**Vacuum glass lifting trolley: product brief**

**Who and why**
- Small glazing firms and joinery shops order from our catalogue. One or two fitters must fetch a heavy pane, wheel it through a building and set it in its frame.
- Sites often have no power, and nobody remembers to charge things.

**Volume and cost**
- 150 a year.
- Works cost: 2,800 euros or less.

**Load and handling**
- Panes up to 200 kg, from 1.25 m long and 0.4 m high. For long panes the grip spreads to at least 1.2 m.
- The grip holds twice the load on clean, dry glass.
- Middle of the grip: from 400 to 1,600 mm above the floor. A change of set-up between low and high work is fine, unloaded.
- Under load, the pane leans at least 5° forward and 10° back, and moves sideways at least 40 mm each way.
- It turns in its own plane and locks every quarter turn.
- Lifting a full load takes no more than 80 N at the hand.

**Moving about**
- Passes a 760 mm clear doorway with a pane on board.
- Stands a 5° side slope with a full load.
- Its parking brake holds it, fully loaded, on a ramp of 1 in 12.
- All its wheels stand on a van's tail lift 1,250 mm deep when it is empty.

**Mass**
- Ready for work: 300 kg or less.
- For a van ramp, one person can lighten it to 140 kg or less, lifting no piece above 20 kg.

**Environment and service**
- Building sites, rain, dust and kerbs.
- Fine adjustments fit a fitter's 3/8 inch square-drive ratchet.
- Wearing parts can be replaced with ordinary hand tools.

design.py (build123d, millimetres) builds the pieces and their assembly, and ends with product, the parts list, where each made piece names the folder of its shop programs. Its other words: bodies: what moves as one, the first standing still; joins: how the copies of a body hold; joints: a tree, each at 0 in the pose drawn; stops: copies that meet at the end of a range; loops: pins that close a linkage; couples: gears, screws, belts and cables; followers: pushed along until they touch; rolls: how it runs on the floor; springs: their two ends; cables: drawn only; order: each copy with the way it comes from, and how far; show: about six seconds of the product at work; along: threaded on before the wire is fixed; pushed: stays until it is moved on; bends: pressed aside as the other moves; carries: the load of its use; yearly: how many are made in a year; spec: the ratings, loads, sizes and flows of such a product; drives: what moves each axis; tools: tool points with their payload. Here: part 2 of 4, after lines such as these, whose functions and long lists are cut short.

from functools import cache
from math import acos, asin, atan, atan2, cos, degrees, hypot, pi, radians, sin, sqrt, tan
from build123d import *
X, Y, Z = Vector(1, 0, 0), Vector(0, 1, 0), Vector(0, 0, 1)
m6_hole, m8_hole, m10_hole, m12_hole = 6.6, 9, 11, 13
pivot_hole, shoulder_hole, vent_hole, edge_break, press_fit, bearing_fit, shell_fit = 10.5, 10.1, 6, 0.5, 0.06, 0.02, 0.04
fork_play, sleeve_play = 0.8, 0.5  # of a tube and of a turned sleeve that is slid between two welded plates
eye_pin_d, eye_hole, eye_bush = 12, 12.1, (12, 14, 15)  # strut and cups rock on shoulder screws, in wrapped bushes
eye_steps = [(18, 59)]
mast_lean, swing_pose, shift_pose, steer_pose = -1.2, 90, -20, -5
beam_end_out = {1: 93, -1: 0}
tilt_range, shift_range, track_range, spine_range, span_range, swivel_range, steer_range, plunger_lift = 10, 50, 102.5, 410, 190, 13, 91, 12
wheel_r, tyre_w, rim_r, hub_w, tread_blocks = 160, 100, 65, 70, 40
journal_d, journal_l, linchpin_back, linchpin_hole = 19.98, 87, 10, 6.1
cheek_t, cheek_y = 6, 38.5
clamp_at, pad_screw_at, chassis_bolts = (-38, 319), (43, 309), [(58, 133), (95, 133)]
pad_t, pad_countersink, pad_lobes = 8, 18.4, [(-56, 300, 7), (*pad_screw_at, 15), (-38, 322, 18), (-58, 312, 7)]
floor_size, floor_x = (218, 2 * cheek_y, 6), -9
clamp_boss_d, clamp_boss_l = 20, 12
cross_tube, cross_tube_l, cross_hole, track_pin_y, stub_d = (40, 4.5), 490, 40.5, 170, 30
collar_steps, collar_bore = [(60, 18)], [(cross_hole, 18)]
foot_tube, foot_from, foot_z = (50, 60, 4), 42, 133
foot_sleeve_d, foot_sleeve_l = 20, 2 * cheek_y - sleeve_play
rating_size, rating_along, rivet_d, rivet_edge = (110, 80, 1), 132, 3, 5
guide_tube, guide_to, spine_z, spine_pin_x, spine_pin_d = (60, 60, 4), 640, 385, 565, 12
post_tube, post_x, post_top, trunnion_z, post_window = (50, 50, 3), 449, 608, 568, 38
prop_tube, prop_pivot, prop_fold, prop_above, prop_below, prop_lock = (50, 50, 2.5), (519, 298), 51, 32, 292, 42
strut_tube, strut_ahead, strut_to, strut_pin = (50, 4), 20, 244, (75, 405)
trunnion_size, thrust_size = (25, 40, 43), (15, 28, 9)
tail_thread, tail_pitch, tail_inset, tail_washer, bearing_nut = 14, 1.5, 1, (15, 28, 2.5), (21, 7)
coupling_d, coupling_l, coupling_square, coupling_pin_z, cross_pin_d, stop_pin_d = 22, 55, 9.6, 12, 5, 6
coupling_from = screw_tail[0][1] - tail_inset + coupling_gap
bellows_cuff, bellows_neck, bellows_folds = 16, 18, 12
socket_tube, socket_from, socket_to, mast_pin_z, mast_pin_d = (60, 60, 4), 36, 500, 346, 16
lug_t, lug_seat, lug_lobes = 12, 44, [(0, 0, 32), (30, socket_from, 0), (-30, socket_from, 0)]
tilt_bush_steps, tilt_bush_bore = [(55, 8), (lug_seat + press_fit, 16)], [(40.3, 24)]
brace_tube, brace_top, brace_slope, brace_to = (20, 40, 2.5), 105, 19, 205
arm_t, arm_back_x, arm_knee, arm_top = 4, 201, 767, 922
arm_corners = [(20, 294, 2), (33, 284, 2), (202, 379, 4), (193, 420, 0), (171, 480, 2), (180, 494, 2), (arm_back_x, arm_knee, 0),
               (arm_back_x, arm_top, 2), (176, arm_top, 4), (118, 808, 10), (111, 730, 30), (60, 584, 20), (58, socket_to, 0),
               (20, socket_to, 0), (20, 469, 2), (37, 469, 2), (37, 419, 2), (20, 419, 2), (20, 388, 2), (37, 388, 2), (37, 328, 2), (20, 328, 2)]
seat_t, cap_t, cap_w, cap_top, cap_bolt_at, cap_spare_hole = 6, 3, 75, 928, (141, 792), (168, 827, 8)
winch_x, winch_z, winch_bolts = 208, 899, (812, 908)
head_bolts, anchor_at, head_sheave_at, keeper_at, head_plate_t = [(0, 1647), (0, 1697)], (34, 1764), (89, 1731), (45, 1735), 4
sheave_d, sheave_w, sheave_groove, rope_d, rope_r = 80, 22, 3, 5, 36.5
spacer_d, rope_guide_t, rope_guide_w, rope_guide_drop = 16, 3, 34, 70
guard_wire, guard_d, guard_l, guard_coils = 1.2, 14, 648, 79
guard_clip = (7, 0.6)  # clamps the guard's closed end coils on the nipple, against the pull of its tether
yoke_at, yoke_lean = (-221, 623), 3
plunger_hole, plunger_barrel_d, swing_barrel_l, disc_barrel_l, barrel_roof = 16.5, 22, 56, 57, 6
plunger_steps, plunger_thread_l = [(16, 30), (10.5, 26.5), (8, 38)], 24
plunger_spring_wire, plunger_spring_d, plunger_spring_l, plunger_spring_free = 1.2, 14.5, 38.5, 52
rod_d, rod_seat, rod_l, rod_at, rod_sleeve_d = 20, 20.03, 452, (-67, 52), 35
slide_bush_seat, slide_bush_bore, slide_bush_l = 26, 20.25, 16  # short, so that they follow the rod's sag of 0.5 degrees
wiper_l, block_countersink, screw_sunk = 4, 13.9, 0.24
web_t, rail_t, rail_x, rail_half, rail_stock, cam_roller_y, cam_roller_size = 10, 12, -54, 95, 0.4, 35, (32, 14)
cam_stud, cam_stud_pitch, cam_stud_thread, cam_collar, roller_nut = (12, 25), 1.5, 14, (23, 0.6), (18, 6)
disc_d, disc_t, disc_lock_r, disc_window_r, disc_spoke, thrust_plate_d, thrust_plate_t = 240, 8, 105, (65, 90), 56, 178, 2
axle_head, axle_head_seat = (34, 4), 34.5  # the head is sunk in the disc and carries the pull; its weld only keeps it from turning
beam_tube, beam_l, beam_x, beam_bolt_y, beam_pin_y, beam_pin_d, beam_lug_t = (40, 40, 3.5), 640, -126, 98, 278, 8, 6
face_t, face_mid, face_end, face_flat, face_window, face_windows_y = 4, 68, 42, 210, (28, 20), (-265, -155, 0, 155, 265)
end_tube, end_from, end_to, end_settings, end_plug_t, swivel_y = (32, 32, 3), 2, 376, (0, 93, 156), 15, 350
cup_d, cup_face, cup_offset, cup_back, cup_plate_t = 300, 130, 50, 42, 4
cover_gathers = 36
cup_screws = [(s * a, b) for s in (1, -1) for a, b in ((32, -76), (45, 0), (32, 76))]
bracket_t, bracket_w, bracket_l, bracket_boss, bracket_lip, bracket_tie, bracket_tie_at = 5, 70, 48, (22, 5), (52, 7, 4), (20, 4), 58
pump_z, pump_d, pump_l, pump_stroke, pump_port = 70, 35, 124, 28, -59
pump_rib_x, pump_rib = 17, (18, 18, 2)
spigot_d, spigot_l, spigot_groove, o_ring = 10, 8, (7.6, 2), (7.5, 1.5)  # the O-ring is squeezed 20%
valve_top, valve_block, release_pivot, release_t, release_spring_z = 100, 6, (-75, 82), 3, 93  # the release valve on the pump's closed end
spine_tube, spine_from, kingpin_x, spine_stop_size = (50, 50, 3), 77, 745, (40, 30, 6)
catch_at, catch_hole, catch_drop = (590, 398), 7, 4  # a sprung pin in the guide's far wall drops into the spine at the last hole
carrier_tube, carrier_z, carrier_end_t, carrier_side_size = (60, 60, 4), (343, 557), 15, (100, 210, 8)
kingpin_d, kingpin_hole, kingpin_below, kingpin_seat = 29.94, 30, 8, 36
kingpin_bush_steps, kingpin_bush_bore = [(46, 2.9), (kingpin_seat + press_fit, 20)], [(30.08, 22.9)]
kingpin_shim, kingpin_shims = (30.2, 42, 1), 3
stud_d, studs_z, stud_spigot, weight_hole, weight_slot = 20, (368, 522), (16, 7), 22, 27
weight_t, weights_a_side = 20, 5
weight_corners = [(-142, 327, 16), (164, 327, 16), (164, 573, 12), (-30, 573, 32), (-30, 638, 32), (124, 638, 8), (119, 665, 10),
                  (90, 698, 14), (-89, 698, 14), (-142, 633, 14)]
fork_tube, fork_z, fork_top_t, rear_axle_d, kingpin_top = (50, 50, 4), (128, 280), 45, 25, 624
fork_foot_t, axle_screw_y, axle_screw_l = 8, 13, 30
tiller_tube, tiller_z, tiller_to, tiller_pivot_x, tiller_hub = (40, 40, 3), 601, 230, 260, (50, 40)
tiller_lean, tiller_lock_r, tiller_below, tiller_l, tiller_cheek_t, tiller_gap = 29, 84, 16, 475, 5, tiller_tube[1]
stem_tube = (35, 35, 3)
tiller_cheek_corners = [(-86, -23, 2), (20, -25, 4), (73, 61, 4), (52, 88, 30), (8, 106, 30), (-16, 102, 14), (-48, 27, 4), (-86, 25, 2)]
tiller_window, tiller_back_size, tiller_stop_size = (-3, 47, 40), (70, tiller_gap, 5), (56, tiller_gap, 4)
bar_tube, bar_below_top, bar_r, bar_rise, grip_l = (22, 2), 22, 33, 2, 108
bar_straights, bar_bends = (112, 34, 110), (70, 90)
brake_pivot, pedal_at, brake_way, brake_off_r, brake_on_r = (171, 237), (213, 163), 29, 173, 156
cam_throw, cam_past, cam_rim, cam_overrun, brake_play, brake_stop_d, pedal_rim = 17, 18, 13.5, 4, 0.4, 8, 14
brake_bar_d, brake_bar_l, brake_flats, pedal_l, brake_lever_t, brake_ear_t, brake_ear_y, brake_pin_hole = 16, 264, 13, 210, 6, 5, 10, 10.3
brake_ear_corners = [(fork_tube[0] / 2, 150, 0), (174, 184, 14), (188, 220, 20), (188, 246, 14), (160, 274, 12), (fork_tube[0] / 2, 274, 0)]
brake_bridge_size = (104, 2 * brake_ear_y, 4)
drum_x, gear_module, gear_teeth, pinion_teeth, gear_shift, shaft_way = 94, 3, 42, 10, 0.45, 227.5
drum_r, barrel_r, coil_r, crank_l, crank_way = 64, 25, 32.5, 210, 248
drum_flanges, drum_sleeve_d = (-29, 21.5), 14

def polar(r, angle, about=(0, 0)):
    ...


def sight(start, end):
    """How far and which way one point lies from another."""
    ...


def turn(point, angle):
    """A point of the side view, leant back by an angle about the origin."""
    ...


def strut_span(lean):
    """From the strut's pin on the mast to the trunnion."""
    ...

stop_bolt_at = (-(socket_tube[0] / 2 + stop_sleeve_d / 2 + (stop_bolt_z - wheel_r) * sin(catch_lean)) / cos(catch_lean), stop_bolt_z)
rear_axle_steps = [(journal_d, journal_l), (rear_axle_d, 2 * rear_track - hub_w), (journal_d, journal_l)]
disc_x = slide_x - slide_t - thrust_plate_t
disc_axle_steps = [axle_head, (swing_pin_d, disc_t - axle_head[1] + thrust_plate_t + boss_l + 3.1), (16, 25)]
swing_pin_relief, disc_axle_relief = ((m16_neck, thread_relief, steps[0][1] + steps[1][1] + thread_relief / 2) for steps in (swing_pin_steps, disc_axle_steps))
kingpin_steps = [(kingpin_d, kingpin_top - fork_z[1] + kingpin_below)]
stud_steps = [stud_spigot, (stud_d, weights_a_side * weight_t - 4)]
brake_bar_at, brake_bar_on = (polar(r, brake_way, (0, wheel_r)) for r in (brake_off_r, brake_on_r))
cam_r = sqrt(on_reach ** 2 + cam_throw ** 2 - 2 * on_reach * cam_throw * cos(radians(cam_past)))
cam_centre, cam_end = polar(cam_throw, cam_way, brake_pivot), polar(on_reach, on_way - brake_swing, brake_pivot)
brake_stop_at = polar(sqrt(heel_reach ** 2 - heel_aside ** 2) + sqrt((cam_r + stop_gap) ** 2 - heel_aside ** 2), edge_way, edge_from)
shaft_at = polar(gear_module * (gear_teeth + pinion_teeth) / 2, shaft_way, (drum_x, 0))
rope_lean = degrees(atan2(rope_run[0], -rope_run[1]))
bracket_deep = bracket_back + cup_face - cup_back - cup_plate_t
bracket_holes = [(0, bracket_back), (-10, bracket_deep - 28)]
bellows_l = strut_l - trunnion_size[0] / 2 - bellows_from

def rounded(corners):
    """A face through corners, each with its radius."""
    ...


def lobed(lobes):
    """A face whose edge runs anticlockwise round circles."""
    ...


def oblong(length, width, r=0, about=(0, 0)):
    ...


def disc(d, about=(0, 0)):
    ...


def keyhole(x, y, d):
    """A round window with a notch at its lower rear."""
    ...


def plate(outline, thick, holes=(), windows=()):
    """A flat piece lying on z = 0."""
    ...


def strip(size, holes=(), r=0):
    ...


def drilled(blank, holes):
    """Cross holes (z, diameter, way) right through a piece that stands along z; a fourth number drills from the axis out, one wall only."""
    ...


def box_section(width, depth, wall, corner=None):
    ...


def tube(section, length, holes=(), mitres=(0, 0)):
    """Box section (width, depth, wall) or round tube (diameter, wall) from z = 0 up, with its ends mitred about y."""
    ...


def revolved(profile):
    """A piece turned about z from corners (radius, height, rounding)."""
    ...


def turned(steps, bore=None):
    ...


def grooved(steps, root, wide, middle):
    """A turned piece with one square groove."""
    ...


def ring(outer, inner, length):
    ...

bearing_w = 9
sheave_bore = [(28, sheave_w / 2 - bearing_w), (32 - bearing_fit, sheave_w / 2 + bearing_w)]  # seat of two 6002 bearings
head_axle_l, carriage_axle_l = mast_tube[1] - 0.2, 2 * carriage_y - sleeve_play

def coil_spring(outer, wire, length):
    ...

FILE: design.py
def make_rotation_disc():
    with BuildSketch() as windows:
        Circle(disc_window_r[1])
        Circle(disc_window_r[0], mode=Mode.SUBTRACT)
        for angle in (0, 90):
            Rectangle(disc_d, disc_spoke, rotation=angle, mode=Mode.SUBTRACT)
        fillet(windows.vertices(), 3)
    with BuildPart() as piece:
        add(plate(disc(disc_d), disc_t, [(*polar(disc_lock_r, a), plunger_hole) for a in range(0, 360, 90)], [windows.sketch]))
        with Locations(Plane((0, 0, 0), z_dir=-Z)):
            CounterBoreHole(11, axle_head_seat / 2, axle_head[1])
    return piece.part


def make_disc_axle():
    return grooved(disc_axle_steps, *disc_axle_relief)


def make_beam_lug():
    foot = disc_x - disc_t
    lobes = [(foot, beam_bolt_y + 15, 0), (beam_x, beam_bolt_y, 15), (beam_x - 16, 68, -14), (beam_x - 16, -68, -14), (beam_x, -beam_bolt_y, 15), (foot, -beam_bolt_y - 15, 0)]
    return plate(lobed(lobes), beam_lug_t, [(beam_x, s * beam_bolt_y, pivot_hole) for s in (1, -1)])


def make_beam():
    return tube(beam_tube, beam_l, [(beam_l / 2 + s * y, d, Y) for s in (1, -1) for y, d in ((beam_bolt_y, pivot_hole), (beam_pin_y, beam_pin_d + 0.5))])


def make_beam_face():
    half = [(face_flat / 2, -face_mid / 2), (beam_l / 2 - 1, -face_end / 2, 5), (beam_l / 2 - 1, face_end / 2, 5), (face_flat / 2, face_mid / 2)]
    slots = [oblong(22, 4, 1.5, (s * beam_bolt_y, t * 23)) for s in (1, -1) for t in (1, -1)]
    plug_welds = [oblong(*face_window, 2, (y, 0)) for y in face_windows_y]
    return plate(rounded(half + [(-x, -y, *r) for x, y, *r in half]), face_t, windows=slots + plug_welds)


end_slot_l = beam_bolt_y + 5 - end_from  # pushed home, the slot's end meets the bolt


def make_beam_end():
    holes = [(beam_pin_y - end_from - out, beam_pin_d + 0.5, Y) for out in end_settings]
    with BuildPart() as end:
        add(tube(end_tube, end_to - end_from, holes + [(swivel_y - end_from, eye_steps[0][0], Y)]))
        with BuildSketch(Plane.XZ):
            SlotOverall(2 * end_slot_l, m10_hole, rotation=90)
        extrude(amount=end_tube[1], both=True, mode=Mode.SUBTRACT)
    return end.part


def make_end_plug():
    return strip((*end_tube[:2], end_plug_t), [(0, 0, 12)], 6)


def make_bracket_side():
    """x runs out along the beam, y toward the cup."""
    # The bracket is too deep to fold and is welded from three plates
    half = bracket_l / 2
    corners = [(-half, 0), (half, 0), (half, 60, 20), (half + 4, bracket_deep), (-half, bracket_deep), (-half - 8, bracket_deep - 26, 8), (-half, 44, 20)]
    return plate(rounded(corners), bracket_t, [(*at, eye_hole) for at in bracket_holes])


def make_bracket_boss():
    return ring(bracket_boss[0], eye_hole, bracket_boss[1])


def make_bracket_lip():
    return strip(bracket_lip, r=1)


def make_bracket_tie():
    return strip((bracket_tie[0], bracket_w - 2 * bracket_t, bracket_tie[1]))


def make_bracket_web():
    """Its two edges meet the beam end at either end of the swivel."""
    return strip((bracket_l, bracket_w - 2 * bracket_t, bracket_t))


def make_cup_plate():
    """A ribbed hand loop at each end."""
    lobes = [(60, -58, 20), (60, 58, 20), (44, 119, 17), (-44, 119, 17), (-60, 58, 20), (-60, -58, 20), (-44, -119, 17), (44, -119, 17)]
    loops = [rounded([(t * 4, s * 99, 3), (t * 56, s * 99, 5), (t * 49, s * 126, 8), (t * 4, s * 126, 3)]) for s in (1, -1) for t in (1, -1)]
    holes = [(*at, m6_hole) for at in cup_screws] + [(0, s * pump_port, 11) for s in (1, -1)]
    return plate(lobed(lobes), cup_plate_t, holes, loops + [oblong(40, 84, 10)])


# ---------------------------------------------------------------- spine, ballast and steering

def make_spine():
    holes = [(spine_pin_x - spine_from - k * spine_range / 2, spine_pin_d + 0.5, Y) for k in range(3)]
    with BuildPart() as piece:
        add(tube(spine_tube, kingpin_x - carrier_tube[0] / 2 - spine_from, holes))
        with Locations(Plane((catch_at[1] - spine_z, -spine_tube[1] / 2, catch_at[0] - spine_range - spine_from), z_dir=-Y)):
            Hole(catch_hole / 2, 2 * spine_tube[2])
    return piece.part


def make_spine_stop():
    return strip(spine_stop_size, r=2)


def make_carrier_tube():
    return tube(carrier_tube, carrier_z[1] - carrier_z[0], [(spine_z - carrier_z[0], 10, -X, 0)])


def make_carrier_end():
    return strip((*carrier_tube[:2], carrier_end_t), [(0, 0, kingpin_seat)], 8)


def make_kingpin_bush():
    return turned(kingpin_bush_steps, kingpin_bush_bore)


def make_carrier_side():
    middle = sum(carrier_z) / 2
    return strip(carrier_side_size, [(0, z - middle, stud_spigot[0] + 0.2) for z in studs_z], 10)


stud_thread_deep = 32


def make_weight_stud():
    """Its shoulder stands it square on the plate; the spigot is welded from behind."""
    with BuildPart() as stud:
        add(turned(stud_steps))
        with Locations((0, 0, sum(length for _, length in stud_steps))):
            Hole(6, stud_thread_deep)
    return stud.part


def make_weight():
    """Hangs by its hole on the upper stud; the slot takes the lower one, whatever their pitch."""
    with BuildSketch() as slot:
        with Locations((0, studs_z[0])):
            SlotOverall(weight_slot, weight_hole, rotation=90)
    return plate(rounded(weight_corners), weight_t, [(0, studs_z[1] - (weight_hole - stud_d) / 2, weight_hole)], [slot.sketch])


def make_fork_tube():
    return tube(fork_tube, fork_z[1] - fork_z[0], [(wheel_r - fork_z[0], rear_axle_d, Y)])


def make_fork_top():
    """A deep socket takes the kingpin's bending; the pin stands out below for a full fillet."""
    return strip((*fork_tube[:2], fork_top_t), [(0, 0, kingpin_hole)])


def make_fork_foot():
    """Closes the fork; its two screws bear on the rear axle from below."""
    return strip((*fork_tube[:2], fork_foot_t), [(0, s * axle_screw_y, 8) for s in (1, -1)], 2 * fork_tube[2])


def make_kingpin():
    return drilled(turned(kingpin_steps), [(tiller_z - fork_z[1] + kingpin_below, 8.2, Y)])


def make_rear_axle():
    length = sum(step for _, step in rear_axle_steps)
    return drilled(turned(rear_axle_steps), [(z, linchpin_hole, Y) for z in (linchpin_back, length - linchpin_back)])


def make_brake_ear():
    # The bar's slot runs out at the edge, so that bar and lever go in together
    half, inner = (brake_flats + brake_play) / 2, brake_on_r - brake_bar_d / 2 - 2
    slot = Pos(0, wheel_r) * Rot(0, 0, brake_way) * rounded([(inner, -half, 2), (2 * inner, -half), (2 * inner, half), (inner, half, 2)])
    return plate(rounded(brake_ear_corners), brake_ear_t, [(*brake_pivot, brake_pin_hole), (*brake_stop_at, brake_stop_d + 0.2)], [slot])


def make_brake_bridge():
    return strip(brake_bridge_size)


def make_brake_stop():
    return plate(disc(brake_stop_d), 2 * (brake_ear_y + brake_ear_t))


def make_brake_lever():
    first, last = sight(cam_centre, cam_end)[1], sight(cam_centre, brake_bar_at)[1]
    with BuildLine():
        head = CenterArc(cam_centre, cam_r, first, last - first)
        track = CenterArc(cam_centre, cam_r, first - cam_overrun, last - first + 2 * cam_overrun)
    with BuildSketch() as outline:
        add(lobed([(*pedal_at, pedal_rim), (*cam_end, cam_rim), (*brake_bar_at, cam_rim)]))
        SlotArc(head, 2 * cam_rim)
        SlotArc(track, brake_bar_d + brake_play, mode=Mode.SUBTRACT)
    return plate(outline.sketch, brake_lever_t, [(*brake_pivot, spacer_d), (*pedal_at, brake_bar_d + 0.2)])


brake_hub_l, brake_flat_w = 2 * brake_ear_y - sleeve_play, brake_ear_t + 1
brake_flats_z = [brake_bar_l / 2 + s * (brake_ear_y + brake_ear_t / 2) for s in (-1, 1)]


def make_brake_hub():
    return ring(spacer_d, shoulder_hole, brake_hub_l)


def make_brake_bar():
    with BuildPart() as bar:
        add(plate(disc(brake_bar_d), brake_bar_l))
        with Locations(*[(0, s * (brake_flats + brake_bar_d) / 2, z) for s in (1, -1) for z in brake_flats_z]):
            Box(brake_bar_d, brake_bar_d, brake_flat_w, mode=Mode.SUBTRACT)
    return bar.part


def make_pedal_bar():
    return plate(disc(brake_bar_d), pedal_l)


shims_from = carrier_z[1] + carrier_end_t + kingpin_bush_steps[0][1]
tiller_hub_from = shims_from + kingpin_shims * kingpin_shim[2] + 0.3
tiller_hub_l = kingpin_top - tiller_hub_from


def make_tiller_arm():
    return tube(tiller_tube, tiller_to - tiller_hub[0] / 2)


def make_tiller_hub():
    return drilled(strip((*tiller_hub, tiller_hub_l), [(0, 0, kingpin_hole)]), [(tiller_z - tiller_hub_from, 8.2, Y)])


def make_tiller_cheek():
    holes = [(0, 0, pivot_hole)] + [(*turn((0, tiller_lock_r), lean), 8.4) for lean in (0, tiller_lean)]
    return plate(rounded(tiller_cheek_corners), tiller_cheek_t, holes, [keyhole(*tiller_window)])


def make_tiller_back():
    return strip(tiller_back_size)


def make_tiller_stop():
    return strip(tiller_stop_size)


def make_tiller_stem():
    return tube(stem_tube, tiller_below + tiller_l, [(tiller_below, spacer_d, Y), (tiller_below + tiller_lock_r, 8.4, Y)])


stem_sleeve_l = tiller_gap - sleeve_play


def make_stem_sleeve():
    return ring(spacer_d, pivot_hole, stem_sleeve_l)


def handlebar_corners():
    """One half: out from the stem along y, round, and back in to carry the grip."""
    cuts = [0, *[bar_r * tan(radians(bend / 2)) for bend in bar_bends], 0]
    corners = [(0, 0)]
    for k, straight in enumerate(bar_straights):
        corners.append(polar(cuts[k] + straight + cuts[k + 1], 90 - sum(bar_bends[:k]), corners[-1]))
    return corners


def make_handlebar():
    with BuildPart() as bar:
        with BuildLine():
            FilletPolyline(*handlebar_corners(), radius=bar_r)
        with BuildSketch(Plane.XZ):
            Circle(bar_tube[0] / 2)
            Circle(bar_tube[0] / 2 - bar_tube[1], mode=Mode.SUBTRACT)
        sweep()
    return bar.part


# ---------------------------------------------------------------- bought: fasteners and bearings

# Thread: width across flats, bolt head, nut, lock nut; washer's bore, outside and thickness
HEXAGON = {6: (10, 4, 5.2, 7), 8: (13, 5.3, 6.8, 9.2), 10: (16, 6.4, 8.4, 11.4), 12: (18, 7.5, 10.8, 14.4), 16: (24, 10, 14.8, 19.6)}
WASHER = {6: (6.4, 12, 1.6), 8: (8.4, 16, 1.6), 10: (10.5, 20, 2), 12: (13, 24, 2.5), 16: (17, 30, 3), 20: (21, 37, 3)}
BEARING = {6004: (20, 27, 42, 12), 6002: (15, 20.4, 32, 9)}
# Shoulder: height of the head, length of the thread
SHOULDER = {10: (7, 13.25), 12: (9, 16.4)}


def hexagon(flats, height):
    with BuildPart() as prism:
        with BuildSketch():
            RegularPolygon(flats / 2, 6, major_radius=False)
        extrude(amount=height)
        rim, bevel = 0.58 * flats, 0.06 * flats
        add(revolved([(0, 0), (flats / 2 - 0.01, 0), (rim, bevel), (rim, height - bevel), (flats / 2 - 0.01, height), (0, height)]), mode=Mode.INTERSECT)
    return prism.part


def shank(d, length):
    return revolved([(0, 0), (0, -length), (d / 2 - 0.6, -length), (d / 2, 0.6 - length), (d / 2, 0)])


def fused(*shapes, less=()):
    with BuildPart() as piece:
        for shape in shapes:
            add(shape)
        for shape in less:
            add(shape, mode=Mode.SUBTRACT)
    return piece.part


def rod(d, start, end):
    start, end = Vector(start), Vector(end)
    return Solid.make_cylinder(d / 2, (end - start).length, Plane(start, z_dir=end - start))


def key_socket(flats, top, deep):
    with BuildPart() as socket:
        with BuildSketch(Plane.XY.offset(top)):
            RegularPolygon(flats / 2, 6, major_radius=False)
        extrude(amount=-deep)
    return socket.part


@cache
def make_bolt(d, length):
    return fused(hexagon(*HEXAGON[d][:2]), shank(d, length))


def make_shoulder_screw(d, length):
    high, tail = SHOULDER[d]
    return fused(turned([(d + 6, high)]), shank(d - 0.03, length), shank(d - 2, length + tail), less=[key_socket(d / 2, high, 4)])


@cache
def make_nut(d, locking=True):
    flats, _, high, total = HEXAGON[d]
    crown = [revolved([(0, high), (0.47 * flats, high), (0.4 * flats, total), (0, total)])] * locking
    return fused(hexagon(flats, high), *crown, less=[rod(d, -Z, Z * 30)])


def make_thin_nut(d, flats, high):
    return fused(hexagon(flats, high), less=[rod(d, -Z, Z * 30)])


def washer(bore, outer, thick):
    return plate(disc(outer), thick, [(0, 0, bore)])


@cache
def make_washer(d):
    return washer(*WASHER[d])


def make_button_screw(d, length):
    head = revolved([(0, 0), (0.875 * d, 0), (0.875 * d, 0.08 * d), (0.7 * d, 0.36 * d, d / 2), (0.35 * d, 0.55 * d), (0, 0.55 * d)])
    return fused(head, shank(d, length), less=[key_socket(0.62 * d, 0.55 * d, 0.33 * d)])


def make_countersunk_screw(d, length):
    return fused(revolved([(0, 0), (1.12 * d, 0), (d / 2, -0.62 * d), (0, -0.62 * d)]), shank(d, length), less=[key_socket(d / 2 + 1, 0, 3)])


def make_set_screw(d, length):
    return fused(shank(d, length), less=[key_socket(d / 2, 0, d / 2)])


def make_spring_pin(d, length):
    # Drawn at the size of its hole and without its slot
    return ring(d, d / 2, length)


def make_bearing(number, part):
    bore, race, outer, wide = BEARING[number]
    return washer(bore, race, wide) if part == "inner" else washer(race + 0.4, outer, wide)


def make_plain_bearing(size):
    """A wrapped bush, or a needle bearing whose cup and needles are drawn as one"""
    bore, outer, wide = size
    inside, outside = bore / 2 + bearing_fit, (outer + shell_fit) / 2
    return revolved([(inside, 0), (outside - edge_break, 0), (outside, 1), (outside, wide - 1), (outside - edge_break, wide), (inside, wide)])


def make_cam_roller():
    """Its collar stands on z = 0, where the nut clamps it."""
    return fused(turned([cam_collar, cam_roller_size, cam_collar]), shank(*cam_stud), less=[key_socket(6, cam_roller_size[1] + 2 * cam_collar[1], 4)])


def make_rod_wiper():
    """Its lip keeps the grease in and follows the rod's sag."""
    lip, outside = rod_d / 2 - 0.1, slide_bush_seat / 2 + 0.1
    return revolved([(lip + 1.6, 0), (outside, 0), (outside, wiper_l), (lip, wiper_l), (lip, wiper_l - 1), (lip + 1.6, wiper_l - 2)])


def make_o_ring():
    with BuildPart() as seal:
        Torus(sum(o_ring) / 2, o_ring[1] / 2)
    return seal.part


def make_grease_nipple():
    head = revolved([(0, 3), (2.6, 3), (2.2, 5.5), (3.25, 7), (3.25, 8), (2.2, 10), (0, 10)])
    return fused(hexagon(7, 3), head, shank(6, 5.5))


catch_hex, catch_collar = 8, 2


def make_catch_body():
    """Its spring lies behind the pin's collar, and is not drawn"""
    return fused(hexagon(12, catch_hex), shank(10, guide_tube[2]), less=[rod(6.1, -Z * 5, Z * 10), rod(8.2, Z * 0.5, Z * (0.5 + catch_collar + catch_drop))])


def make_catch_pin():
    """With its knob; the nose rides on the spine."""
    nose, collar, knob = (spine_tube[1] - guide_tube[1]) / 2, 0.5 + catch_drop, catch_hex + catch_drop + 0.5
    return revolved([(0, nose), (3, nose, 0.5), (3, collar), (4, collar), (4, collar + catch_collar), (3, collar + catch_collar), (3, knob), (7, knob),
                     (7, knob + 4), (10.5, knob + 6, 1), (10.5, knob + 11, 3), (0, knob + 11)])


def make_thrust_bearing():
    # Its two washers and ball cage are drawn as one
    bore, outer, high = thrust_size
    return revolved([(bore / 2, 0), (outer / 2, 0), (outer / 2, 2.8), (outer / 2 - 1.5, 2.8), (outer / 2 - 1.5, high - 2.8), (outer / 2, high - 2.8), (outer / 2, high), (bore / 2, high)])


linchpin_head, linchpin_eye = 10, (0, 16.8, 1.5)


def make_linchpin():
    """The pin runs down y through the shaft's end."""
    return fused(rod(6, (0, -19, 0), (0, 14, 0)), rod(8, (0, linchpin_head, 0), (0, 21, 0)), less=[rod(3.2, Vector(linchpin_eye) - X * 5, Vector(linchpin_eye) + X * 5)])


def make_linchpin_ring():
    with BuildPart() as hoop:
        with Locations((0, -4, 1.5)):
            Torus(21, 1.2)
    return hoop.part


wire_eye, pin_tip = 3.5, 15


def make_clevis_pin(d, grip):
    """The pin runs down z from its head."""
    return fused(shank(d, grip + pin_tip), rod(d + 6, (0, 0, 0), (0, 0, 7)), less=[rod(2.6, (0, -d, wire_eye), (0, d, wire_eye))])


def make_pin_wire(d, grip, reach):
    """It hinges in the pin's head, passes round the tube at reach along x, and springs onto the pin's tip."""
    start = (0, -d / 2 - 4, wire_eye)
    with BuildPart() as wire:
        with BuildLine():
            FilletPolyline(start, (0, d / 2 + 11, wire_eye), (reach, 0, wire_eye), (reach, 0, -grip - 10), (d / 2 - 0.2, 0, -grip - 10), radius=3.5)
        with BuildSketch(Plane(start, z_dir=Y)):
            Circle(1.25)
        sweep()
    return wire.part


def make_lock_pin(length, knob_d):
    """8 mm pin with a sprung ball at its tip."""
    return fused(shank(8, length), revolved([(0, 0), (7, 0), (7, knob_d / 4), (knob_d / 2, knob_d / 4, 1), (knob_d / 2, 0.7 * knob_d, knob_d / 4), (0, 0.7 * knob_d)]))


def make_eye_bolt():
    with BuildPart() as eye:
        with Locations((0, 0, 26)):
            Torus(21, 6, rotation=(90, 0, 0))
    return fused(revolved([(0, 0), (15, 0), (15, 4), (8, 10), (0, 10)]), eye.part & Pos(0, 0, 31) * Box(60, 20, 60), shank(12, 20.5))


def star_knob(d, hub_d, hub_l, thread, stud=0, lobes=5):
    """Stands on its hub; with a stud below it, or else tapped."""
    high = 0.28 * d
    with BuildPart() as knob:
        add(revolved([(0, 0), (hub_d / 2, 0), (hub_d / 2 + 1, hub_l), (d / 2, hub_l + 2, 3), (d / 2, hub_l + high - 1, 5), (d / 4, hub_l + high), (0, hub_l + high)]))
        with BuildSketch():
            with PolarLocations(0.66 * d, lobes):
                Circle(0.27 * d)
        extrude(amount=hub_l + high, mode=Mode.SUBTRACT)
    return fused(knob.part, shank(thread, stud)) if stud else fused(knob.part, less=[rod(thread, -Z, Z * 16)])


def make_ball_knob():
    with BuildPart() as ball:
        with Locations((0, 0, 14)):
            Sphere(16)
        split(bisect_by=Plane.XY)
    return fused(ball.part, less=[rod(8, -Z, Z * 16)])


def make_clamp_lever():
    hub = revolved([(0, 4), (11, 4), (12, 30, 4), (0, 32)])
    return fused(hub, rod(11, (0, 0, 22), (44, 6, 34)), Pos(44, 6, 34) * Sphere(6.5), rod(10, Z * -(cheek_t + clamp_boss_l), Z * 6))


def tube_plug(section):
    """Its lip stands on z = 0 and its skirt goes down into the tube."""
    # The ribs that grip the tube are left off
    if len(section) == 2:
        d, wall = section
        rib = d / 2 - wall + 0.3
        return revolved([(0, 0), (rib - 2, 0), (rib - 2, -10), (rib, -10), (rib, 0), (d / 2, 0), (d / 2, 3, 1.5), (0, 3)])
    width, depth, wall, corner = box_section(*section)
    skirt = plate(oblong(width - 2 * wall, depth - 2 * wall, corner - wall), 10, windows=[oblong(width - 2 * wall - 4, depth - 2 * wall - 4, 1)])
    return fused(plate(oblong(width, depth, corner), 4), Pos(0, 0, -10) * skirt)


def make_grip():
    inner = bar_tube[0] / 2 - 0.3  # stretched onto the bar
    return revolved([(inner, 0), (17.5, 0), (17.5, 6), (14.5, 10), (15, grip_l - 10), (17.5, grip_l - 6), (17.5, grip_l + 4, 4), (0, grip_l + 4), (0, grip_l), (inner, grip_l)])


def make_bellows():
    """Its folds, and its neck round the thrust bearing."""
    pitch, cuff, neck = (bellows_l - bellows_neck - 3) / bellows_folds, strut_tube[0] / 2, thrust_size[1] / 2 + 0.2
    folds = [(r - 0.5 * k, 3 + (k + f) * pitch) for k in range(bellows_folds) for r, f in ((30, 0.5), (23, 1))]
    inside = [(cuff, 0), (cuff, 3), *folds, (neck, bellows_l - bellows_neck + 2), (neck, bellows_l)]
    return revolved(inside + [(r + 2, z) for r, z in reversed(inside)])


def make_bellows_cuff():
    return washer(strut_tube[0] - 0.4, strut_tube[0] + 4, bellows_cuff)  # stretched onto the strut tube


def make_hose_clip():
    inner = strut_tube[0] + 3.4
    return fused(washer(inner, inner + 1.6, 9), rod(8, (-inner / 2 - 4.2, -9, 4.5), (-inner / 2 - 4.2, 9, 4.5)), Pos(-inner / 2 - 4.2, 9, 4.5) * Rot(-90, 0, 0) * hexagon(7, 5))


def make_guard_clip():
    """With its ear pinched shut."""
    wide, thick = guard_clip
    bore = guard_d - press_fit
    ear = plate(oblong(3, 5, 1, (bore / 2 + 1.7, 0)), wide)
    return fused(washer(bore, bore + 2 * thick, wide), ear)


def make_plate_rivet():
    head = revolved([(0, 0), (2.6, 0), (2.4, 1.8, 1.5), (0, 1.8)])
    return fused(head, shank(rivet_d + press_fit, 6))


# ---------------------------------------------------------------- bought: wheels

def make_tyre():
    half, seat = tyre_w / 2, rim_r - 11
    outside = [(seat, 32), (rim_r + 1, 32), (rim_r + 16, half, 22), (wheel_r - 6, half, 38), (wheel_r, 8, 20)]
    inside = [(seat, 24), (rim_r + 4, 24), (rim_r + 20, half - 9, 16), (wheel_r - 13, half - 9, 30)]
    mirrored = lambda side: side + [(r, -z, *c) for r, z, *c in reversed(side)]
    with BuildPart() as tyre:
        add(revolved(mirrored(outside) + mirrored(inside)[::-1]))
        notches = []
        for r, z, lean, skew, start in ((wheel_r - 0.5, 9, 0, 38, 0.5), (wheel_r - 6, 27, 28, -30, 0), (wheel_r - 17, 41, 56, 0, 0.5)):
            for s in (1, -1):
                notch = Pos(r, 0, s * z) * Rot(0, -s * lean, 0) * Rot(s * skew, 0, 0) * Solid.make_box(10, 5, 14, Plane((-4, -2.5, -7)))
                notches += [Rot(0, 0, (k + start) * 360 / tread_blocks) * notch for k in range(tread_blocks)]
        add(notches, mode=Mode.SUBTRACT)
    return tyre.part


def make_rim():
    """Two pressed dishes on a hub with seats for 6004 bearings."""
    half, seat = hub_w / 2, rim_r - 11
    side = [(18.5, half - 12), (21 - bearing_fit / 2, half - 12), (21 - bearing_fit / 2, half), (24, half), (24, 4, 2), (seat - 8, 4, 6), (seat - 2, 34, 4), (rim_r - 3, 34), (rim_r - 1, 38), (rim_r + 1, 37),
            (rim_r - 1, 32), (seat, 32), (seat, 24), (seat - 2, 24), (seat - 6, 2)]
    return fused(revolved(side + [(r, -z, *c) for r, z, *c in reversed(side)]), rod(7, (0, -37, 2), (0, -39, 26)))


# ---------------------------------------------------------------- bought: cups

def make_cup_pad():
    """Its lip lies on z = 0; the filtered port leads to the pump."""
    r = cup_d / 2
    pad = revolved([(r - 5, 0), (r, 0), (r, 3), (r - 20, 20, 20), (96, 28, 6), (94, cup_back), (0, cup_back), (0, 9), (r - 26, 8, 20)])
    socket = revolved([(0, 0), (spigot_d / 2, 0), (spigot_d / 2, spigot_l - 1), (spigot_d / 2 + 0.6, spigot_l + 0.5), (0, spigot_l + 0.5)])
    return fused(pad, less=[rod(4, (0, pump_port, 0), (0, pump_port, cup_back)), Pos(0, pump_port, cup_back - spigot_l - 0.5) * socket,
                            *[rod(6, (*at, cup_back - 14), (*at, cup_back)) for at in cup_screws]])


valve_face = -pump_l / 2 - valve_block
release_back = release_pivot[0] + release_t / 2
valve_seat, spring_seat = release_back + 1.7, valve_face + 3  # the seal is 2 thick
release_lift = degrees(atan((valve_face - release_pivot[0]) / (valve_top - release_pivot[1]))
                       - asin(release_t / 2 / hypot(valve_face - release_pivot[0], valve_top - release_pivot[1])))
o_ring_at = Vector(0, pump_port, cup_back - spigot_l + 2 + spigot_groove[1] / 2)

def make_pump_body():
    """Its spigot enters the pad; a vent leads from the pad's side of the flap valve to the release valve's seat."""
    half, base, r, root = pump_l / 2, cup_back + cup_plate_t, spigot_d / 2 - 0.05, spigot_groove[0] / 2
    cheek = Rot(90, 0, 0) * plate(lobed([(-42, base, 0), (42, base, 0), (0, pump_z, pump_d / 2 + 3)]), 7)
    feet = [Pos(0, 0, base) * plate(oblong(86, 32, 6, (0, s * (half + 14))), 5) for s in (1, -1)]
    low, high = (o_ring_at.Z + s * spigot_groove[1] / 2 for s in (-1, 1))
    spigot = revolved([(0, cup_back - spigot_l), (r - 0.5, cup_back - spigot_l), (r, cup_back - spigot_l + 0.5), (r, low), (root, low), (root, high), (r, high), (r, base + 1), (0, base + 1)])
    block = across(oblong(20, valve_top - pump_z + 10, 3, (0, (valve_top + pump_z - 10) / 2)), valve_face, valve_block + 1)
    ears = [Pos(s * 8.2, release_pivot[0] + 2, release_pivot[1]) * Box(3.6, 12, 9) for s in (1, -1)]
    rib = plate(rounded([(half - 1, base + 1), (half + pump_rib[0], base + 1), (half - 1, base + pump_rib[1])]), pump_rib[2])
    ribs = [Rot(0, 0, end) * Plane.YZ.offset(s * pump_rib_x - pump_rib[2] / 2).location * rib for end in (0, 180) for s in (1, -1)]
    shapes = [rod(pump_d, (0, -half, pump_z), (0, half, pump_z)), Pos(0, half, 0) * cheek, Pos(0, 7 - half, 0) * cheek, *feet, *ribs,
              Pos(0, pump_port, 0) * spigot, block, *ears, along_y(7, (0, pump_z), valve_seat, valve_face)]
    bores = [rod(26, (0, 8 - half, pump_z), (0, half - 4, pump_z)), rod(24.3, (0, 0, pump_z), (0, half + 1, pump_z)),
             rod(4, (0, pump_port, 0), (0, pump_port, pump_z)), rod(5, (0, pump_port - 3, pump_z), (0, 0, pump_z)),
             along_y(3, (0, pump_z), valve_seat, pump_port), along_y(6.4, (0, release_spring_z), valve_face, spring_seat),
             rod(3.1, (-11, *release_pivot), (11, *release_pivot)), *[rod(m6_hole, (*at, base - 1), (*at, base + 6)) for at in cup_screws]]
    return fused(*shapes, less=bores)


def make_release_lever():
    """A thumb on its tail lifts the seal; spring and vacuum shut it."""
    blade = across(oblong(12, valve_top - pump_z + 14, 3, (0, (valve_top + pump_z + 2) / 2)), release_back - release_t, release_t)
    return fused(blade, rod(2.98, (-10, *release_pivot), (10, *release_pivot)), along_y(4, (0, release_spring_z), release_back, release_back + 2))


def make_release_seal():
    return plate(disc(10), 2)


def make_release_spring():
    return coil_spring(5.6, 0.6, spring_seat - release_back)


def make_flap_valve():
    return plate(disc(26), 1.5, windows=[oblong(16, 0.6)])


def make_pump_plunger():
    """Its piston, with the U-cup seal, stops at the barrel's lip."""
    piston = pump_l - 13.5 - pump_stroke
    return revolved([(0, 0), (12.95, 0), (12.95, 6), (12, 7), (12, piston - 4), (12.9, piston - 4), (12.9, piston), (12, piston), (12, piston + pump_stroke + 6, 2), (0, piston + pump_stroke + 6)])


def make_cup_cover():
    """Cloth, gathered behind the pad by a drawcord; it puckers toward the two hand loops."""
    r = cup_d / 2
    outside = [(0, -4), (r - 16, -3), (r + 5, -3, 4), (r + 3, 20, 12), (r - 22, 36, 20), (98.9, 36)]
    inside = [(0, -2.5), (r - 16, -1.5), (r - 5, 0), (r + 1.5, 0), (r + 1.5, 19, 11), (r - 22.4, 34.5, 19), (98.9, 34.5)]
    pucker = revolved([(0, 14), (100, 14, 8), (100, 33, 8), (0, 33)])
    with BuildPart() as gather:
        with BuildSketch(Plane.XZ):
            add(rounded([(101, 30), (r - 8, 14), (r + 1, 17), (r - 2, 26, 8), (r - 22, 39, 20), (101, 39, 2)]))
        revolve(axis=Axis.Z, revolution_arc=120 / cover_gathers)
    with BuildPart() as gathers:
        with PolarLocations(0, cover_gathers, start_angle=3):
            add(gather.part)
    return fused(revolved(outside + [(0, 36)]), Pos(0, 63, 0) * pucker, Pos(0, -63, 0) * pucker, gathers.part, less=[revolved(inside + [(98.9, 37), (0, 37)])])


def make_drawcord():
    with BuildPart() as cord:
        with Locations((0, 0, 35.2)):
            Torus(96.95, 2)
    return cord.part


# ---------------------------------------------------------------- bought: winch, with y along its shafts
# Its pinion, ratchet, pawl and friction discs lie under covers

def gear_outline(teeth, shift, phase):
    """Involute teeth of 20 degrees, with backlash."""
    pitch = gear_module * teeth / 2
    base, root, tip = pitch * cos(radians(20)), pitch - gear_module * (1.25 - shift), pitch + gear_module * (0.95 + shift)
    involute = lambda r: tan(a := acos(min(base / r, 1))) - a
    half = lambda r: degrees((pi / 2 + 2 * shift * tan(radians(20)) - 0.06) / teeth + involute(pitch) - involute(r))
    first = max(root, base)
    radii = [root] * (root < base) + [first + (tip - first) * k / 4 for k in range(5)]
    flank = [(r, -half(r)) for r in radii] + [(r, half(r)) for r in reversed(radii)]
    return Face(Wire.make_polygon([polar(r, a + (k + phase) * 360 / teeth) for k in range(teeth) for r, a in flank]))


def across(shape, y, thick):
    """A flat shape of the side view, from y to y + thick."""
    return Pos(0, y + thick, 0) * Rot(90, 0, 0) * plate(shape, thick)


def along_y(d, at, start, end):
    return rod(d, (at[0], start, at[1]), (at[0], end, at[1]))


drum_at, guard_peg, pawl_at = (drum_x, 0), (68, -82), (shaft_at[0] + 14, shaft_at[1] + 42)
cover_screws = [(shaft_at[0] + a * 30, shaft_at[1] + 19 + b * 52) for a in (1, -1) for b in (1, -1)]
clamp_centre, clamp_pitch_x, clamp_t, clamp_gap = (-24, 35), 18, 2, 1
rope_hole, rope_tip = (clamp_centre[0], 19), 52
clamp_screws = [(clamp_centre[0] + s * clamp_pitch_x / 2, clamp_centre[1]) for s in (1, -1)]
flange_face = drum_flanges[0] - 3
brake_case, brake_case_blend = oblong(62, 104, 18, (shaft_at[0], shaft_at[1] + 21)), 7
grip_flutes, grip_flute_d, grip_flute_r, grip_flute_z = 8, 4, 14, (14, 88)


def make_winch_frame():
    """With the brake's pawl on its pin."""
    side = lobed([(0, -104, 0), (66, -96, 8), (*drum_at, 17), (66, 15, 8), (0, 23, 0)])
    foot = Pos(0, -44, -104) * Solid.make_box(4, 88, 127)
    holes = [rod(m10_hole, (-1, 0, z - winch_z), (5, 0, z - winch_z)) for z in winch_bolts]
    holes += [along_y(14.2, shaft_at, -45, 45), along_y(10.2, drum_at, -45, 45), along_y(6, guard_peg, 39, 45), *[along_y(4, at, 39, 45) for at in cover_screws]]
    tip = (shaft_at[0], shaft_at[1] + 23.6)
    pawl = across(lobed([(*tip, 0), (tip[0] + 7, tip[1] + 5, 0), (*pawl_at, 8), (tip[0], tip[1] + 8, 0)]), 52.5, 5)
    return fused(foot, across(side, -44, 4), across(side, 40, 4), along_y(8, pawl_at, 44, 60), pawl, less=holes)


def make_gear_guard():
    outer, inner = (lobed([(72, -82, r - 52), (*drum_at, r)]) for r in (70, 68))
    return fused(across(outer, 24, 16), along_y(6, guard_peg, 39, 44), less=[across(inner, 23, 15), along_y(44, shaft_at, 20, 41), along_y(20.4, drum_at, 20, 41), Pos(0, 20, -110) * Solid.make_box(66, 18, 100)])


def make_drum():
    """With its gear; the rope's end leaves through the near flange, between two tapped collars."""
    near, far = drum_flanges
    bore = drum_sleeve_d / 2 + 0.1
    spool = revolved([(bore, -39.6), (10, -39.6), (10, flange_face - 1.5), (19, flange_face - 1.5), (21, flange_face), (drum_r - 6, flange_face), (drum_r - 4, flange_face - 3),
                      (drum_r, flange_face - 3), (drum_r, flange_face), (drum_r - 4, near), (barrel_r, near), (barrel_r, far),
                      (drum_r, far), (drum_r, far + 2.5), (40, far + 2.5), (40, 27), (10, 27), (10, 39.6), (bore, 39.6)])
    gear = Pos(0, 0, 26) * plate(gear_outline(gear_teeth, -gear_shift, 0.5), 9, [(0, 0, 2 * bore)])
    on_shaft = at((0, 0, 0), Y, xz(polar(1, shaft_way)))
    holes = [along_y(9, polar(44, a), -37, near + 1) for a in (0, -80)] + [along_y(7, rope_hole, flange_face - 1, near)]
    return fused(on_shaft * spool, on_shaft * gear, *[along_y(8, screw, near, near + 2) for screw in clamp_screws],
                 less=holes + [along_y(5, screw, flange_face, near + 2) for screw in clamp_screws])


def make_drum_sleeve():
    return ring(drum_sleeve_d, 10.2, 79.8)


def make_rope_clamp():
    """A saddle over the rope; its wings stand off the flange, so that both screws squeeze the rope."""
    x, z = clamp_centre
    rope_y = flange_face - rope_d / 2
    saddle = rod(rope_d + 2 * clamp_t, (x, rope_y, z - 7), (x, rope_y, z + 7))
    wings = across(oblong(clamp_pitch_x + 12, 14, 2, clamp_centre), flange_face - clamp_gap - clamp_t, clamp_t)
    return fused(saddle, wings, less=[rod(rope_d, (x, rope_y, z - 8), (x, rope_y, z + 8)), across(oblong(40, 20, 0, clamp_centre), flange_face - clamp_gap, 5),
                                      *[along_y(5.5, screw, -40, flange_face) for screw in clamp_screws]])


def make_rope_coil():
    """A layer and a half, and the tail under the clamp; ten turns stay on the drum with the carriage down."""
    layer = lambda k: barrel_r + rope_d * (1 if k < 5 else 2)
    turns = [(layer(k) - dip, drum_flanges[0] + rope_d * (k + f)) for k in range(10) for dip, f in ((1.5, 0.02), (0, 0.3), (0, 0.7), (1.5, 0.98))]
    coil = Rot(-90, 0, 0) * revolved([(barrel_r, turns[0][1]), *turns, (barrel_r, turns[-1][1])])
    rope_y = flange_face - rope_d / 2
    with BuildPart() as tail:
        with BuildLine():
            FilletPolyline(xz(rope_hole, drum_flanges[0] + 3), xz(rope_hole, rope_y), xz((rope_hole[0], rope_tip), rope_y), radius=3)
        with BuildSketch(Plane(xz(rope_hole, drum_flanges[0] + 3), z_dir=Y)):
            Circle(rope_d / 2)
        sweep()
    return fused(coil, tail.part)


def make_pinion_shaft():
    """With the pinion, the brake's two pressure plates and two flats for the crank."""
    shaft = revolved([(0, -49), (7, -49), (7, -46.3), (11, -46.3), (11, -44.3), (7, -44.3), (7, 44.3), (22, 44.3), (22, 50), (9, 50), (9, 60), (22, 60), (22, 64), (9, 64),
                      (9, 73), (6, 73), (6, 97), (0, 97)])
    return fused(shaft, Pos(0, 0, 25) * plate(gear_outline(pinion_teeth, gear_shift, 0), 12),
                 less=[rod(5, Z * -49, Z * -45), *[Rot(0, 0, shaft_way - crank_way) * Pos(0, s * 6.5, 73) * plate(oblong(14, 4), 6) for s in (1, -1)]])


def make_friction_disc():
    return washer(18, 44, 2.5)


def make_ratchet():
    teeth = [polar(r, 90 + 22.5 * k + a) for k in range(16) for r, a in ((23, 0), (27, 0))]
    return plate(Face(Wire.make_polygon(teeth)), 5, [(0, 0, 18.3)])


def pressed(shape, y, deep, blend):
    with BuildPart() as pan:
        add(across(shape, y, deep))
        fillet(pan.faces().sort_by(Axis.Y)[-1].edges(), blend)
    return pan.part


def make_brake_cover():
    inner, flange = oblong(59, 101, 16.5, (shaft_at[0], shaft_at[1] + 21)), oblong(70, 116, 5, (shaft_at[0], shaft_at[1] + 19))
    holes = [along_y(18.4, shaft_at, 60, 71), *[along_y(4.5, at, 43, 47) for at in cover_screws]]
    return fused(pressed(brake_case, 44, 26, brake_case_blend), across(flange, 44, 2.5), less=[pressed(inner, 43, 25.5, brake_case_blend - 1.5), *holes])


def make_crank():
    """Along x from the shaft, set out once to clear the frame."""
    with BuildPart() as crank:
        with BuildSketch(Plane.XZ):
            add(rounded([(-14, 73), (36, 73), (70, 92), (crank_l + 14, 92), (crank_l + 14, 98), (68, 98), (34, 79), (-14, 79)]))
        extrude(amount=13, both=True)
        with BuildSketch():
            SlotCenterPoint((crank_l / 2, 0), (crank_l, 0), 25)
            add(disc(12) & oblong(14, 9), mode=Mode.SUBTRACT)
        extrude(amount=100, mode=Mode.INTERSECT)
    return crank.part


def make_crank_grip():
    with BuildPart() as grip:
        add(revolved([(0, 0), (16, 0), (16, 5), (12.5, 9), (14, 50), (12.5, 92), (16, 96), (16, 102, 2), (8, 102), (8, 98), (0, 98)]))
        with BuildSketch(Plane.XY.offset(grip_flute_z[0])):
            with PolarLocations(grip_flute_r, grip_flutes, start_angle=180 / grip_flutes):
                Circle(grip_flute_d / 2)
        extrude(amount=grip_flute_z[1] - grip_flute_z[0], mode=Mode.SUBTRACT)
    return grip.part


# ---------------------------------------------------------------- where everything goes, in the order of assembly

def at(point, way=Z, towards=None):
    """A place whose z points along way, and whose x points towards."""
    return Location(Plane(point, x_dir=towards or (Z if abs(Vector(way).X) > 0.9 else X), z_dir=way))


def side(s, y, thick):
    """For a plate of the side view, on the far (1) or near (-1) side, its inner face y from the middle."""
    return Pos(0, y + thick if s > 0 else -y, 0) * Rot(90, 0, 0)


def xz(point, y=0):
    return Vector(point[0], y, point[1])


def spot(frame, point=(0, 0, 0)):
    return [round(v, 3) for v in (frame * Pos(Vector(point))).position]


def heading(frame, way):
    return [round(v, 6) for v in ((frame * Pos(Vector(way))).position - frame.position).normalized()]


WORLD, BOTH = Location(), (-1, 1)
SIDES = {-1: "near", 1: "far"}
ENDS = {1: "left", -1: "right"}
MAST = Pos(0, 0, wheel_r) * Rot(0, mast_lean, 0)
STRUT = Pos(post_x, 0, trunnion_z) * Rot(0, degrees(atan2(*strut_span(mast_lean))), 0)
PROP = Pos(xz(prop_pivot)) * Rot(0, prop_fold, 0)
WINCH = MAST * Pos(winch_x, 0, winch_z)
GUIDE = MAST * Pos(xz(head_sheave_at)) * Rot(0, -rope_lean, 0) * Pos(rope_r, 0, -rope_guide_drop)
YOKE = MAST * Pos(xz(yoke_at)) * Rot(0, yoke_lean, 0)
HEAD = YOKE * Rot(0, 0, swing_pose)
SLIDE = HEAD * Pos(0, shift_pose, 0)
END = {s: SLIDE * Rot(90 - 90 * s, 0, 0) * Pos(beam_x, beam_end_out[s], 0) for s in ENDS}
PAD = {s: END[s] * at((-cup_face, swivel_y + cup_offset, 0), X, Y * -s) for s in ENDS}
CARRIER = Pos(kingpin_x, 0, 0)
STEER = CARRIER * Rot(0, 0, steer_pose)
HINGE = STEER * Pos(tiller_pivot_x, 0, tiller_z)
STEM = HINGE * Rot(0, tiller_lean, 0)

places, bodies, joins, groups, wire_locks = {}, {"base": []}, [], [], {}


class Stage:
    """A weldment, a sub-assembly or the trolley itself, put together piece by piece."""

    def __init__(self, name, body, frame=WORLD):
        self.name, self.steps = name, []
        self.on(body, frame)

    def on(self, body, frame=None):
        self.body, self.frame = body, frame or self.frame

    def move(self, names, way, travel, how):
        self.steps.append({"put": names, **({"from": heading(self.frame, way), "travel": travel} if way else {}), **(how or {})})

    def put(self, piece, place, way=None, travel=80, body=None, together=False, how=None, **joined):
        places.setdefault(piece, []).append(self.frame * place)
        copy = f"{piece}-{len(places[piece])}"
        bodies.setdefault(body or self.body, []).append(copy)
        joins.extend([copy, other, kind] for kind, others in joined.items() for other in others)
        self.steps[-1]["put"].append(copy) if together else self.move([copy], way, travel, how)
        return copy

    def add(self, stage, way=None, travel=200, how=None):
        groups.append({"group": stage.name, "steps": stage.steps})
        self.move(["@" + stage.name], way, travel, how)

    def nut(self, d, seat, way, body=None):
        self.put(f"Washer M{d}", at(seat, way), way, 28, body)
        return self.put(f"Lock nut M{d}", at(Vector(seat) + way * WASHER[d][2], way), way, 26, body)

    def bolt(self, d, length, head, way, grip):
        """The head bears at head and faces along way; washer and lock nut lie at the other end of the grip."""
        copy = self.put(f"Bolt M{d}x{length}", at(head, way), way, length + 5)
        self.nut(d, Vector(head) - way * grip, -way)
        return copy

    def shoulder_screw(self, d, length, head, way):
        """The nut seats on the shoulder, so the pivot stays free."""
        self.put(f"Shoulder screw {d}x{length}", at(head, way), way, length + 20)
        self.nut(d - 2, Vector(head) - way * length, -way)

    def drive_end(self, screw, seat, way, pin_way):
        """The self-locking nut sets a lead screw's end float and takes its thrust; the coupling is pinned on behind it."""
        self.put("Washer M14", at(seat, way), way, 45)
        self.put("Bearing nut", at(seat + way * tail_washer[2], way), way, 45)
        coupling = self.put("Drive coupling", at(seat + way * coupling_from, way, pin_way), way, 45)
        pin_from = seat + way * (coupling_from + coupling_pin_z) - pin_way * coupling_d / 2
        self.put("Spring pin 5x22", at(pin_from, pin_way), -pin_way, 30, press=[screw, coupling])

    def eye(self, piece, centre, way, tube):
        """A sleeve welded through a tube, with a bush in each end."""
        half = eye_steps[0][1] / 2
        sleeve = self.put(piece, at(Vector(centre) - way * half, way), way, weld=[tube])
        for s in BOTH:
            self.put("Eye bush", at(Vector(centre) + way * s * half, way * -s), way * s, 25, press=[sleeve])

    def bearing(self, number, place, way, seat, shaft_body):
        self.put(f"Bearing {number} outer ring", place, way, 30, press=[seat])
        self.put(f"Bearing {number} inner ring", place, body=shaft_body, together=True)

    def wheel(self, name, centre, way, axle):
        wheel = Stage(name, name, self.frame * at(centre, way, X * way.Y))
        rim = wheel.put("Rim", WORLD)
        wheel.put("Tyre", WORLD, together=True)
        wheel.bearing(6004, Pos(0, 0, -hub_w / 2), -Z, rim, self.body)
        wheel.put("Wheel spacer", Pos(0, 0, 12 - hub_w / 2), Z, body=self.body)
        wheel.bearing(6004, Pos(0, 0, hub_w / 2 - 12), Z, rim, self.body)
        self.add(wheel, way, 150)
        self.put("Axle washer", at(Vector(centre) + way * hub_w / 2, way), way, 30)
        self.linchpin(Vector(centre) + way * (journal_l - linchpin_back - hub_w / 2), way, rests=[axle])

    def linchpin(self, point, way, d=journal_d, body=None, out=Z, **joined):
        place = at(point + out * (d / 2 - linchpin_head), way, out.cross(way))
        self.put("Linchpin", place, out, 50, body, **joined)
        self.put("Linchpin ring", place, body=body and f"{body} ring", together=True)

    def wire_lock_pin(self, piece, place, way, body):
        self.put(piece, place, way, 90, body)
        self.put(f"{piece} wire", place, body=f"{body} wire", together=True)
        wire_locks[body] = self.frame * place

    def sheave(self, name, centre, spacer, spacer_l, way, axle=None):
        sheave = Stage(name, name, self.frame * at(xz(centre, -sheave_w / 2), Y))
        wheel = sheave.put("Sheave", WORLD)
        for k in range(2):
            sheave.bearing(6002, Pos(0, 0, sheave_bore[0][1] + k * bearing_w), Z, wheel, self.body)
        if axle:
            sheave.put(axle, Pos(0, 0, (sheave_w - carriage_axle_l) / 2), Z, 60, self.body)
        for s in BOTH:
            sheave.put(spacer, at((0, 0, sheave_w / 2 + s * bearing_w), Z * s), Z * s, spacer_l + 2, self.body)
        self.add(sheave, way, 120)

    def plunger(self, name, tip, way, knob):
        nose, roof = plunger_steps[0][1], plunger_steps[0][1] + plunger_spring_l + barrel_roof
        self.put("Plunger spring", at(tip + way * nose, way), -way, 80)
        self.put("Plunger", at(tip, way), -way, 100, name)
        self.put("Nut M8", at(tip + way * roof, way), way, 25, name)
        self.put(knob, at(tip + way * (roof + HEXAGON[8][2]), way), way, 18, name)


# Screws in tapped holes go in with thread locker. The lock nuts of pivots are run up snug, not tight.
trolley = Stage("trolley", "base")

# Base: MIG welded, then coated
base = Stage("base", "base")
floor = base.put("Base floor", Pos(floor_x, 0, foot_z - foot_tube[0] / 2 - floor_size[2]))
for s in BOTH:
    cheek = base.put("Base cheek", side(s, cheek_y, cheek_t), Y * s, weld=[floor])
    base.put("Axle collar", at((0, s * (cheek_y + cheek_t), wheel_r), Y * s, -X), Y * s, weld=[cheek])
base.put("Clamp boss", at(xz(clamp_at, -cheek_y - cheek_t), -Y), -Y, weld=["Base cheek-1"])
trolley.add(base)
for s in BOTH:
    trolley.put(f"{SIDES[s].title()} socket pad", side(s, cheek_y - pad_t, pad_t), Z)
    trolley.put("Countersunk screw M8x30", at(xz(pad_screw_at, s * (cheek_y - pad_t + screw_sunk)), Y * -s), Y * -s, 35)
    trolley.nut(8, xz(pad_screw_at, s * (cheek_y + cheek_t)), Y * s)

# Socket with winch arm and brace; it turns on the cross tube
socket = Stage("socket", "socket", MAST)
socket_copy = socket.put("Mast socket", Pos(0, 0, socket_from))
lugs = [socket.put("Pivot lug", side(s, socket_tube[1] / 2 - lug_t, lug_t), -Z, weld=[socket_copy]) for s in BOTH]
socket.put("Socket collar", Pos(0, 0, socket_to), Z, weld=[socket_copy])
arm_sides = [socket.put("Arm side", side(s, socket_tube[1] / 2, arm_t), Y * s, weld=[socket_copy]) for s in BOTH]
web_from, web_to = xz(arm_corners[5]), xz(arm_corners[6])
web_way = (web_to - web_from).normalized()
socket.put("Arm web", at((web_from + web_to) / 2, web_way.cross(Y), web_way), X, weld=arm_sides)
socket.put("Cap sleeve", at(xz(cap_bolt_at, -socket_tube[1] / 2 - arm_t), Y), -Y, weld=arm_sides)
socket.put("Winch seat", at((winch_x - cap_t - seat_t, 0, (arm_knee + 4 + arm_top) / 2), X), X, weld=arm_sides)
BRACE = Pos(0, -socket_tube[1] / 2, brace_top) * Rot(brace_slope, 0, 0) * at((0, 0, 0), -Y, Z)
brace = socket.put("Brace", BRACE, -Y, weld=[socket_copy])
brace_eye = socket.put("Brace eye", side(-1, brace_to, lug_t), -Y, weld=[brace])
for s, lug in zip(BOTH, lugs):
    socket.put("Tilt bush", at((0, s * (socket_tube[1] / 2 + tilt_bush_steps[0][1]), 0), Y * -s), Y * s, 30, press=[lug])
socket.put("Tilt bush", at((0, -brace_to - lug_t - tilt_bush_steps[0][1], 0), Y), -Y, 30, press=[brace_eye])
socket.put("Brace strip", BRACE * at((brace_tube[0] / 2, 0, 71.5), X), Z, 30, glue=[brace])
socket.put("Brace pad", BRACE * at((brace_tube[0] / 2, 0, 152), X), Z, 30, glue=[brace])
trolley.add(socket, X, 260)
trolley.put("Cross tube", at((0, -cross_tube_l / 2, wheel_r), Y, -X), Y, 520)
for s in BOTH:
    trolley.put("Set screw M8x10", at((-cross_tube[0] / 2 - 10, s * (cheek_y + cheek_t + collar_steps[0][1] / 2), wheel_r), -X), -X, 20)
trolley.put("Stop sleeve", at(xz(stop_bolt_at, sleeve_play / 2 - cheek_y), Y), -X, 100)
trolley.bolt(10, 110, xz(stop_bolt_at, -cheek_y - cheek_t), -Y, 2 * (cheek_y + cheek_t))
trolley.put("Clamp lever", at(xz(clamp_at, -cheek_y - cheek_t - clamp_boss_l), -Y, -X), -Y, 30)

# Chassis with post and prop
frame = Stage("chassis frame", "base")
foot = frame.put("Chassis foot", at((foot_from, 0, foot_z), X))
for place in chassis_bolts:
    frame.put("Foot sleeve", at(xz(place, -foot_sleeve_l / 2), Y), -Y, 90, weld=[foot])
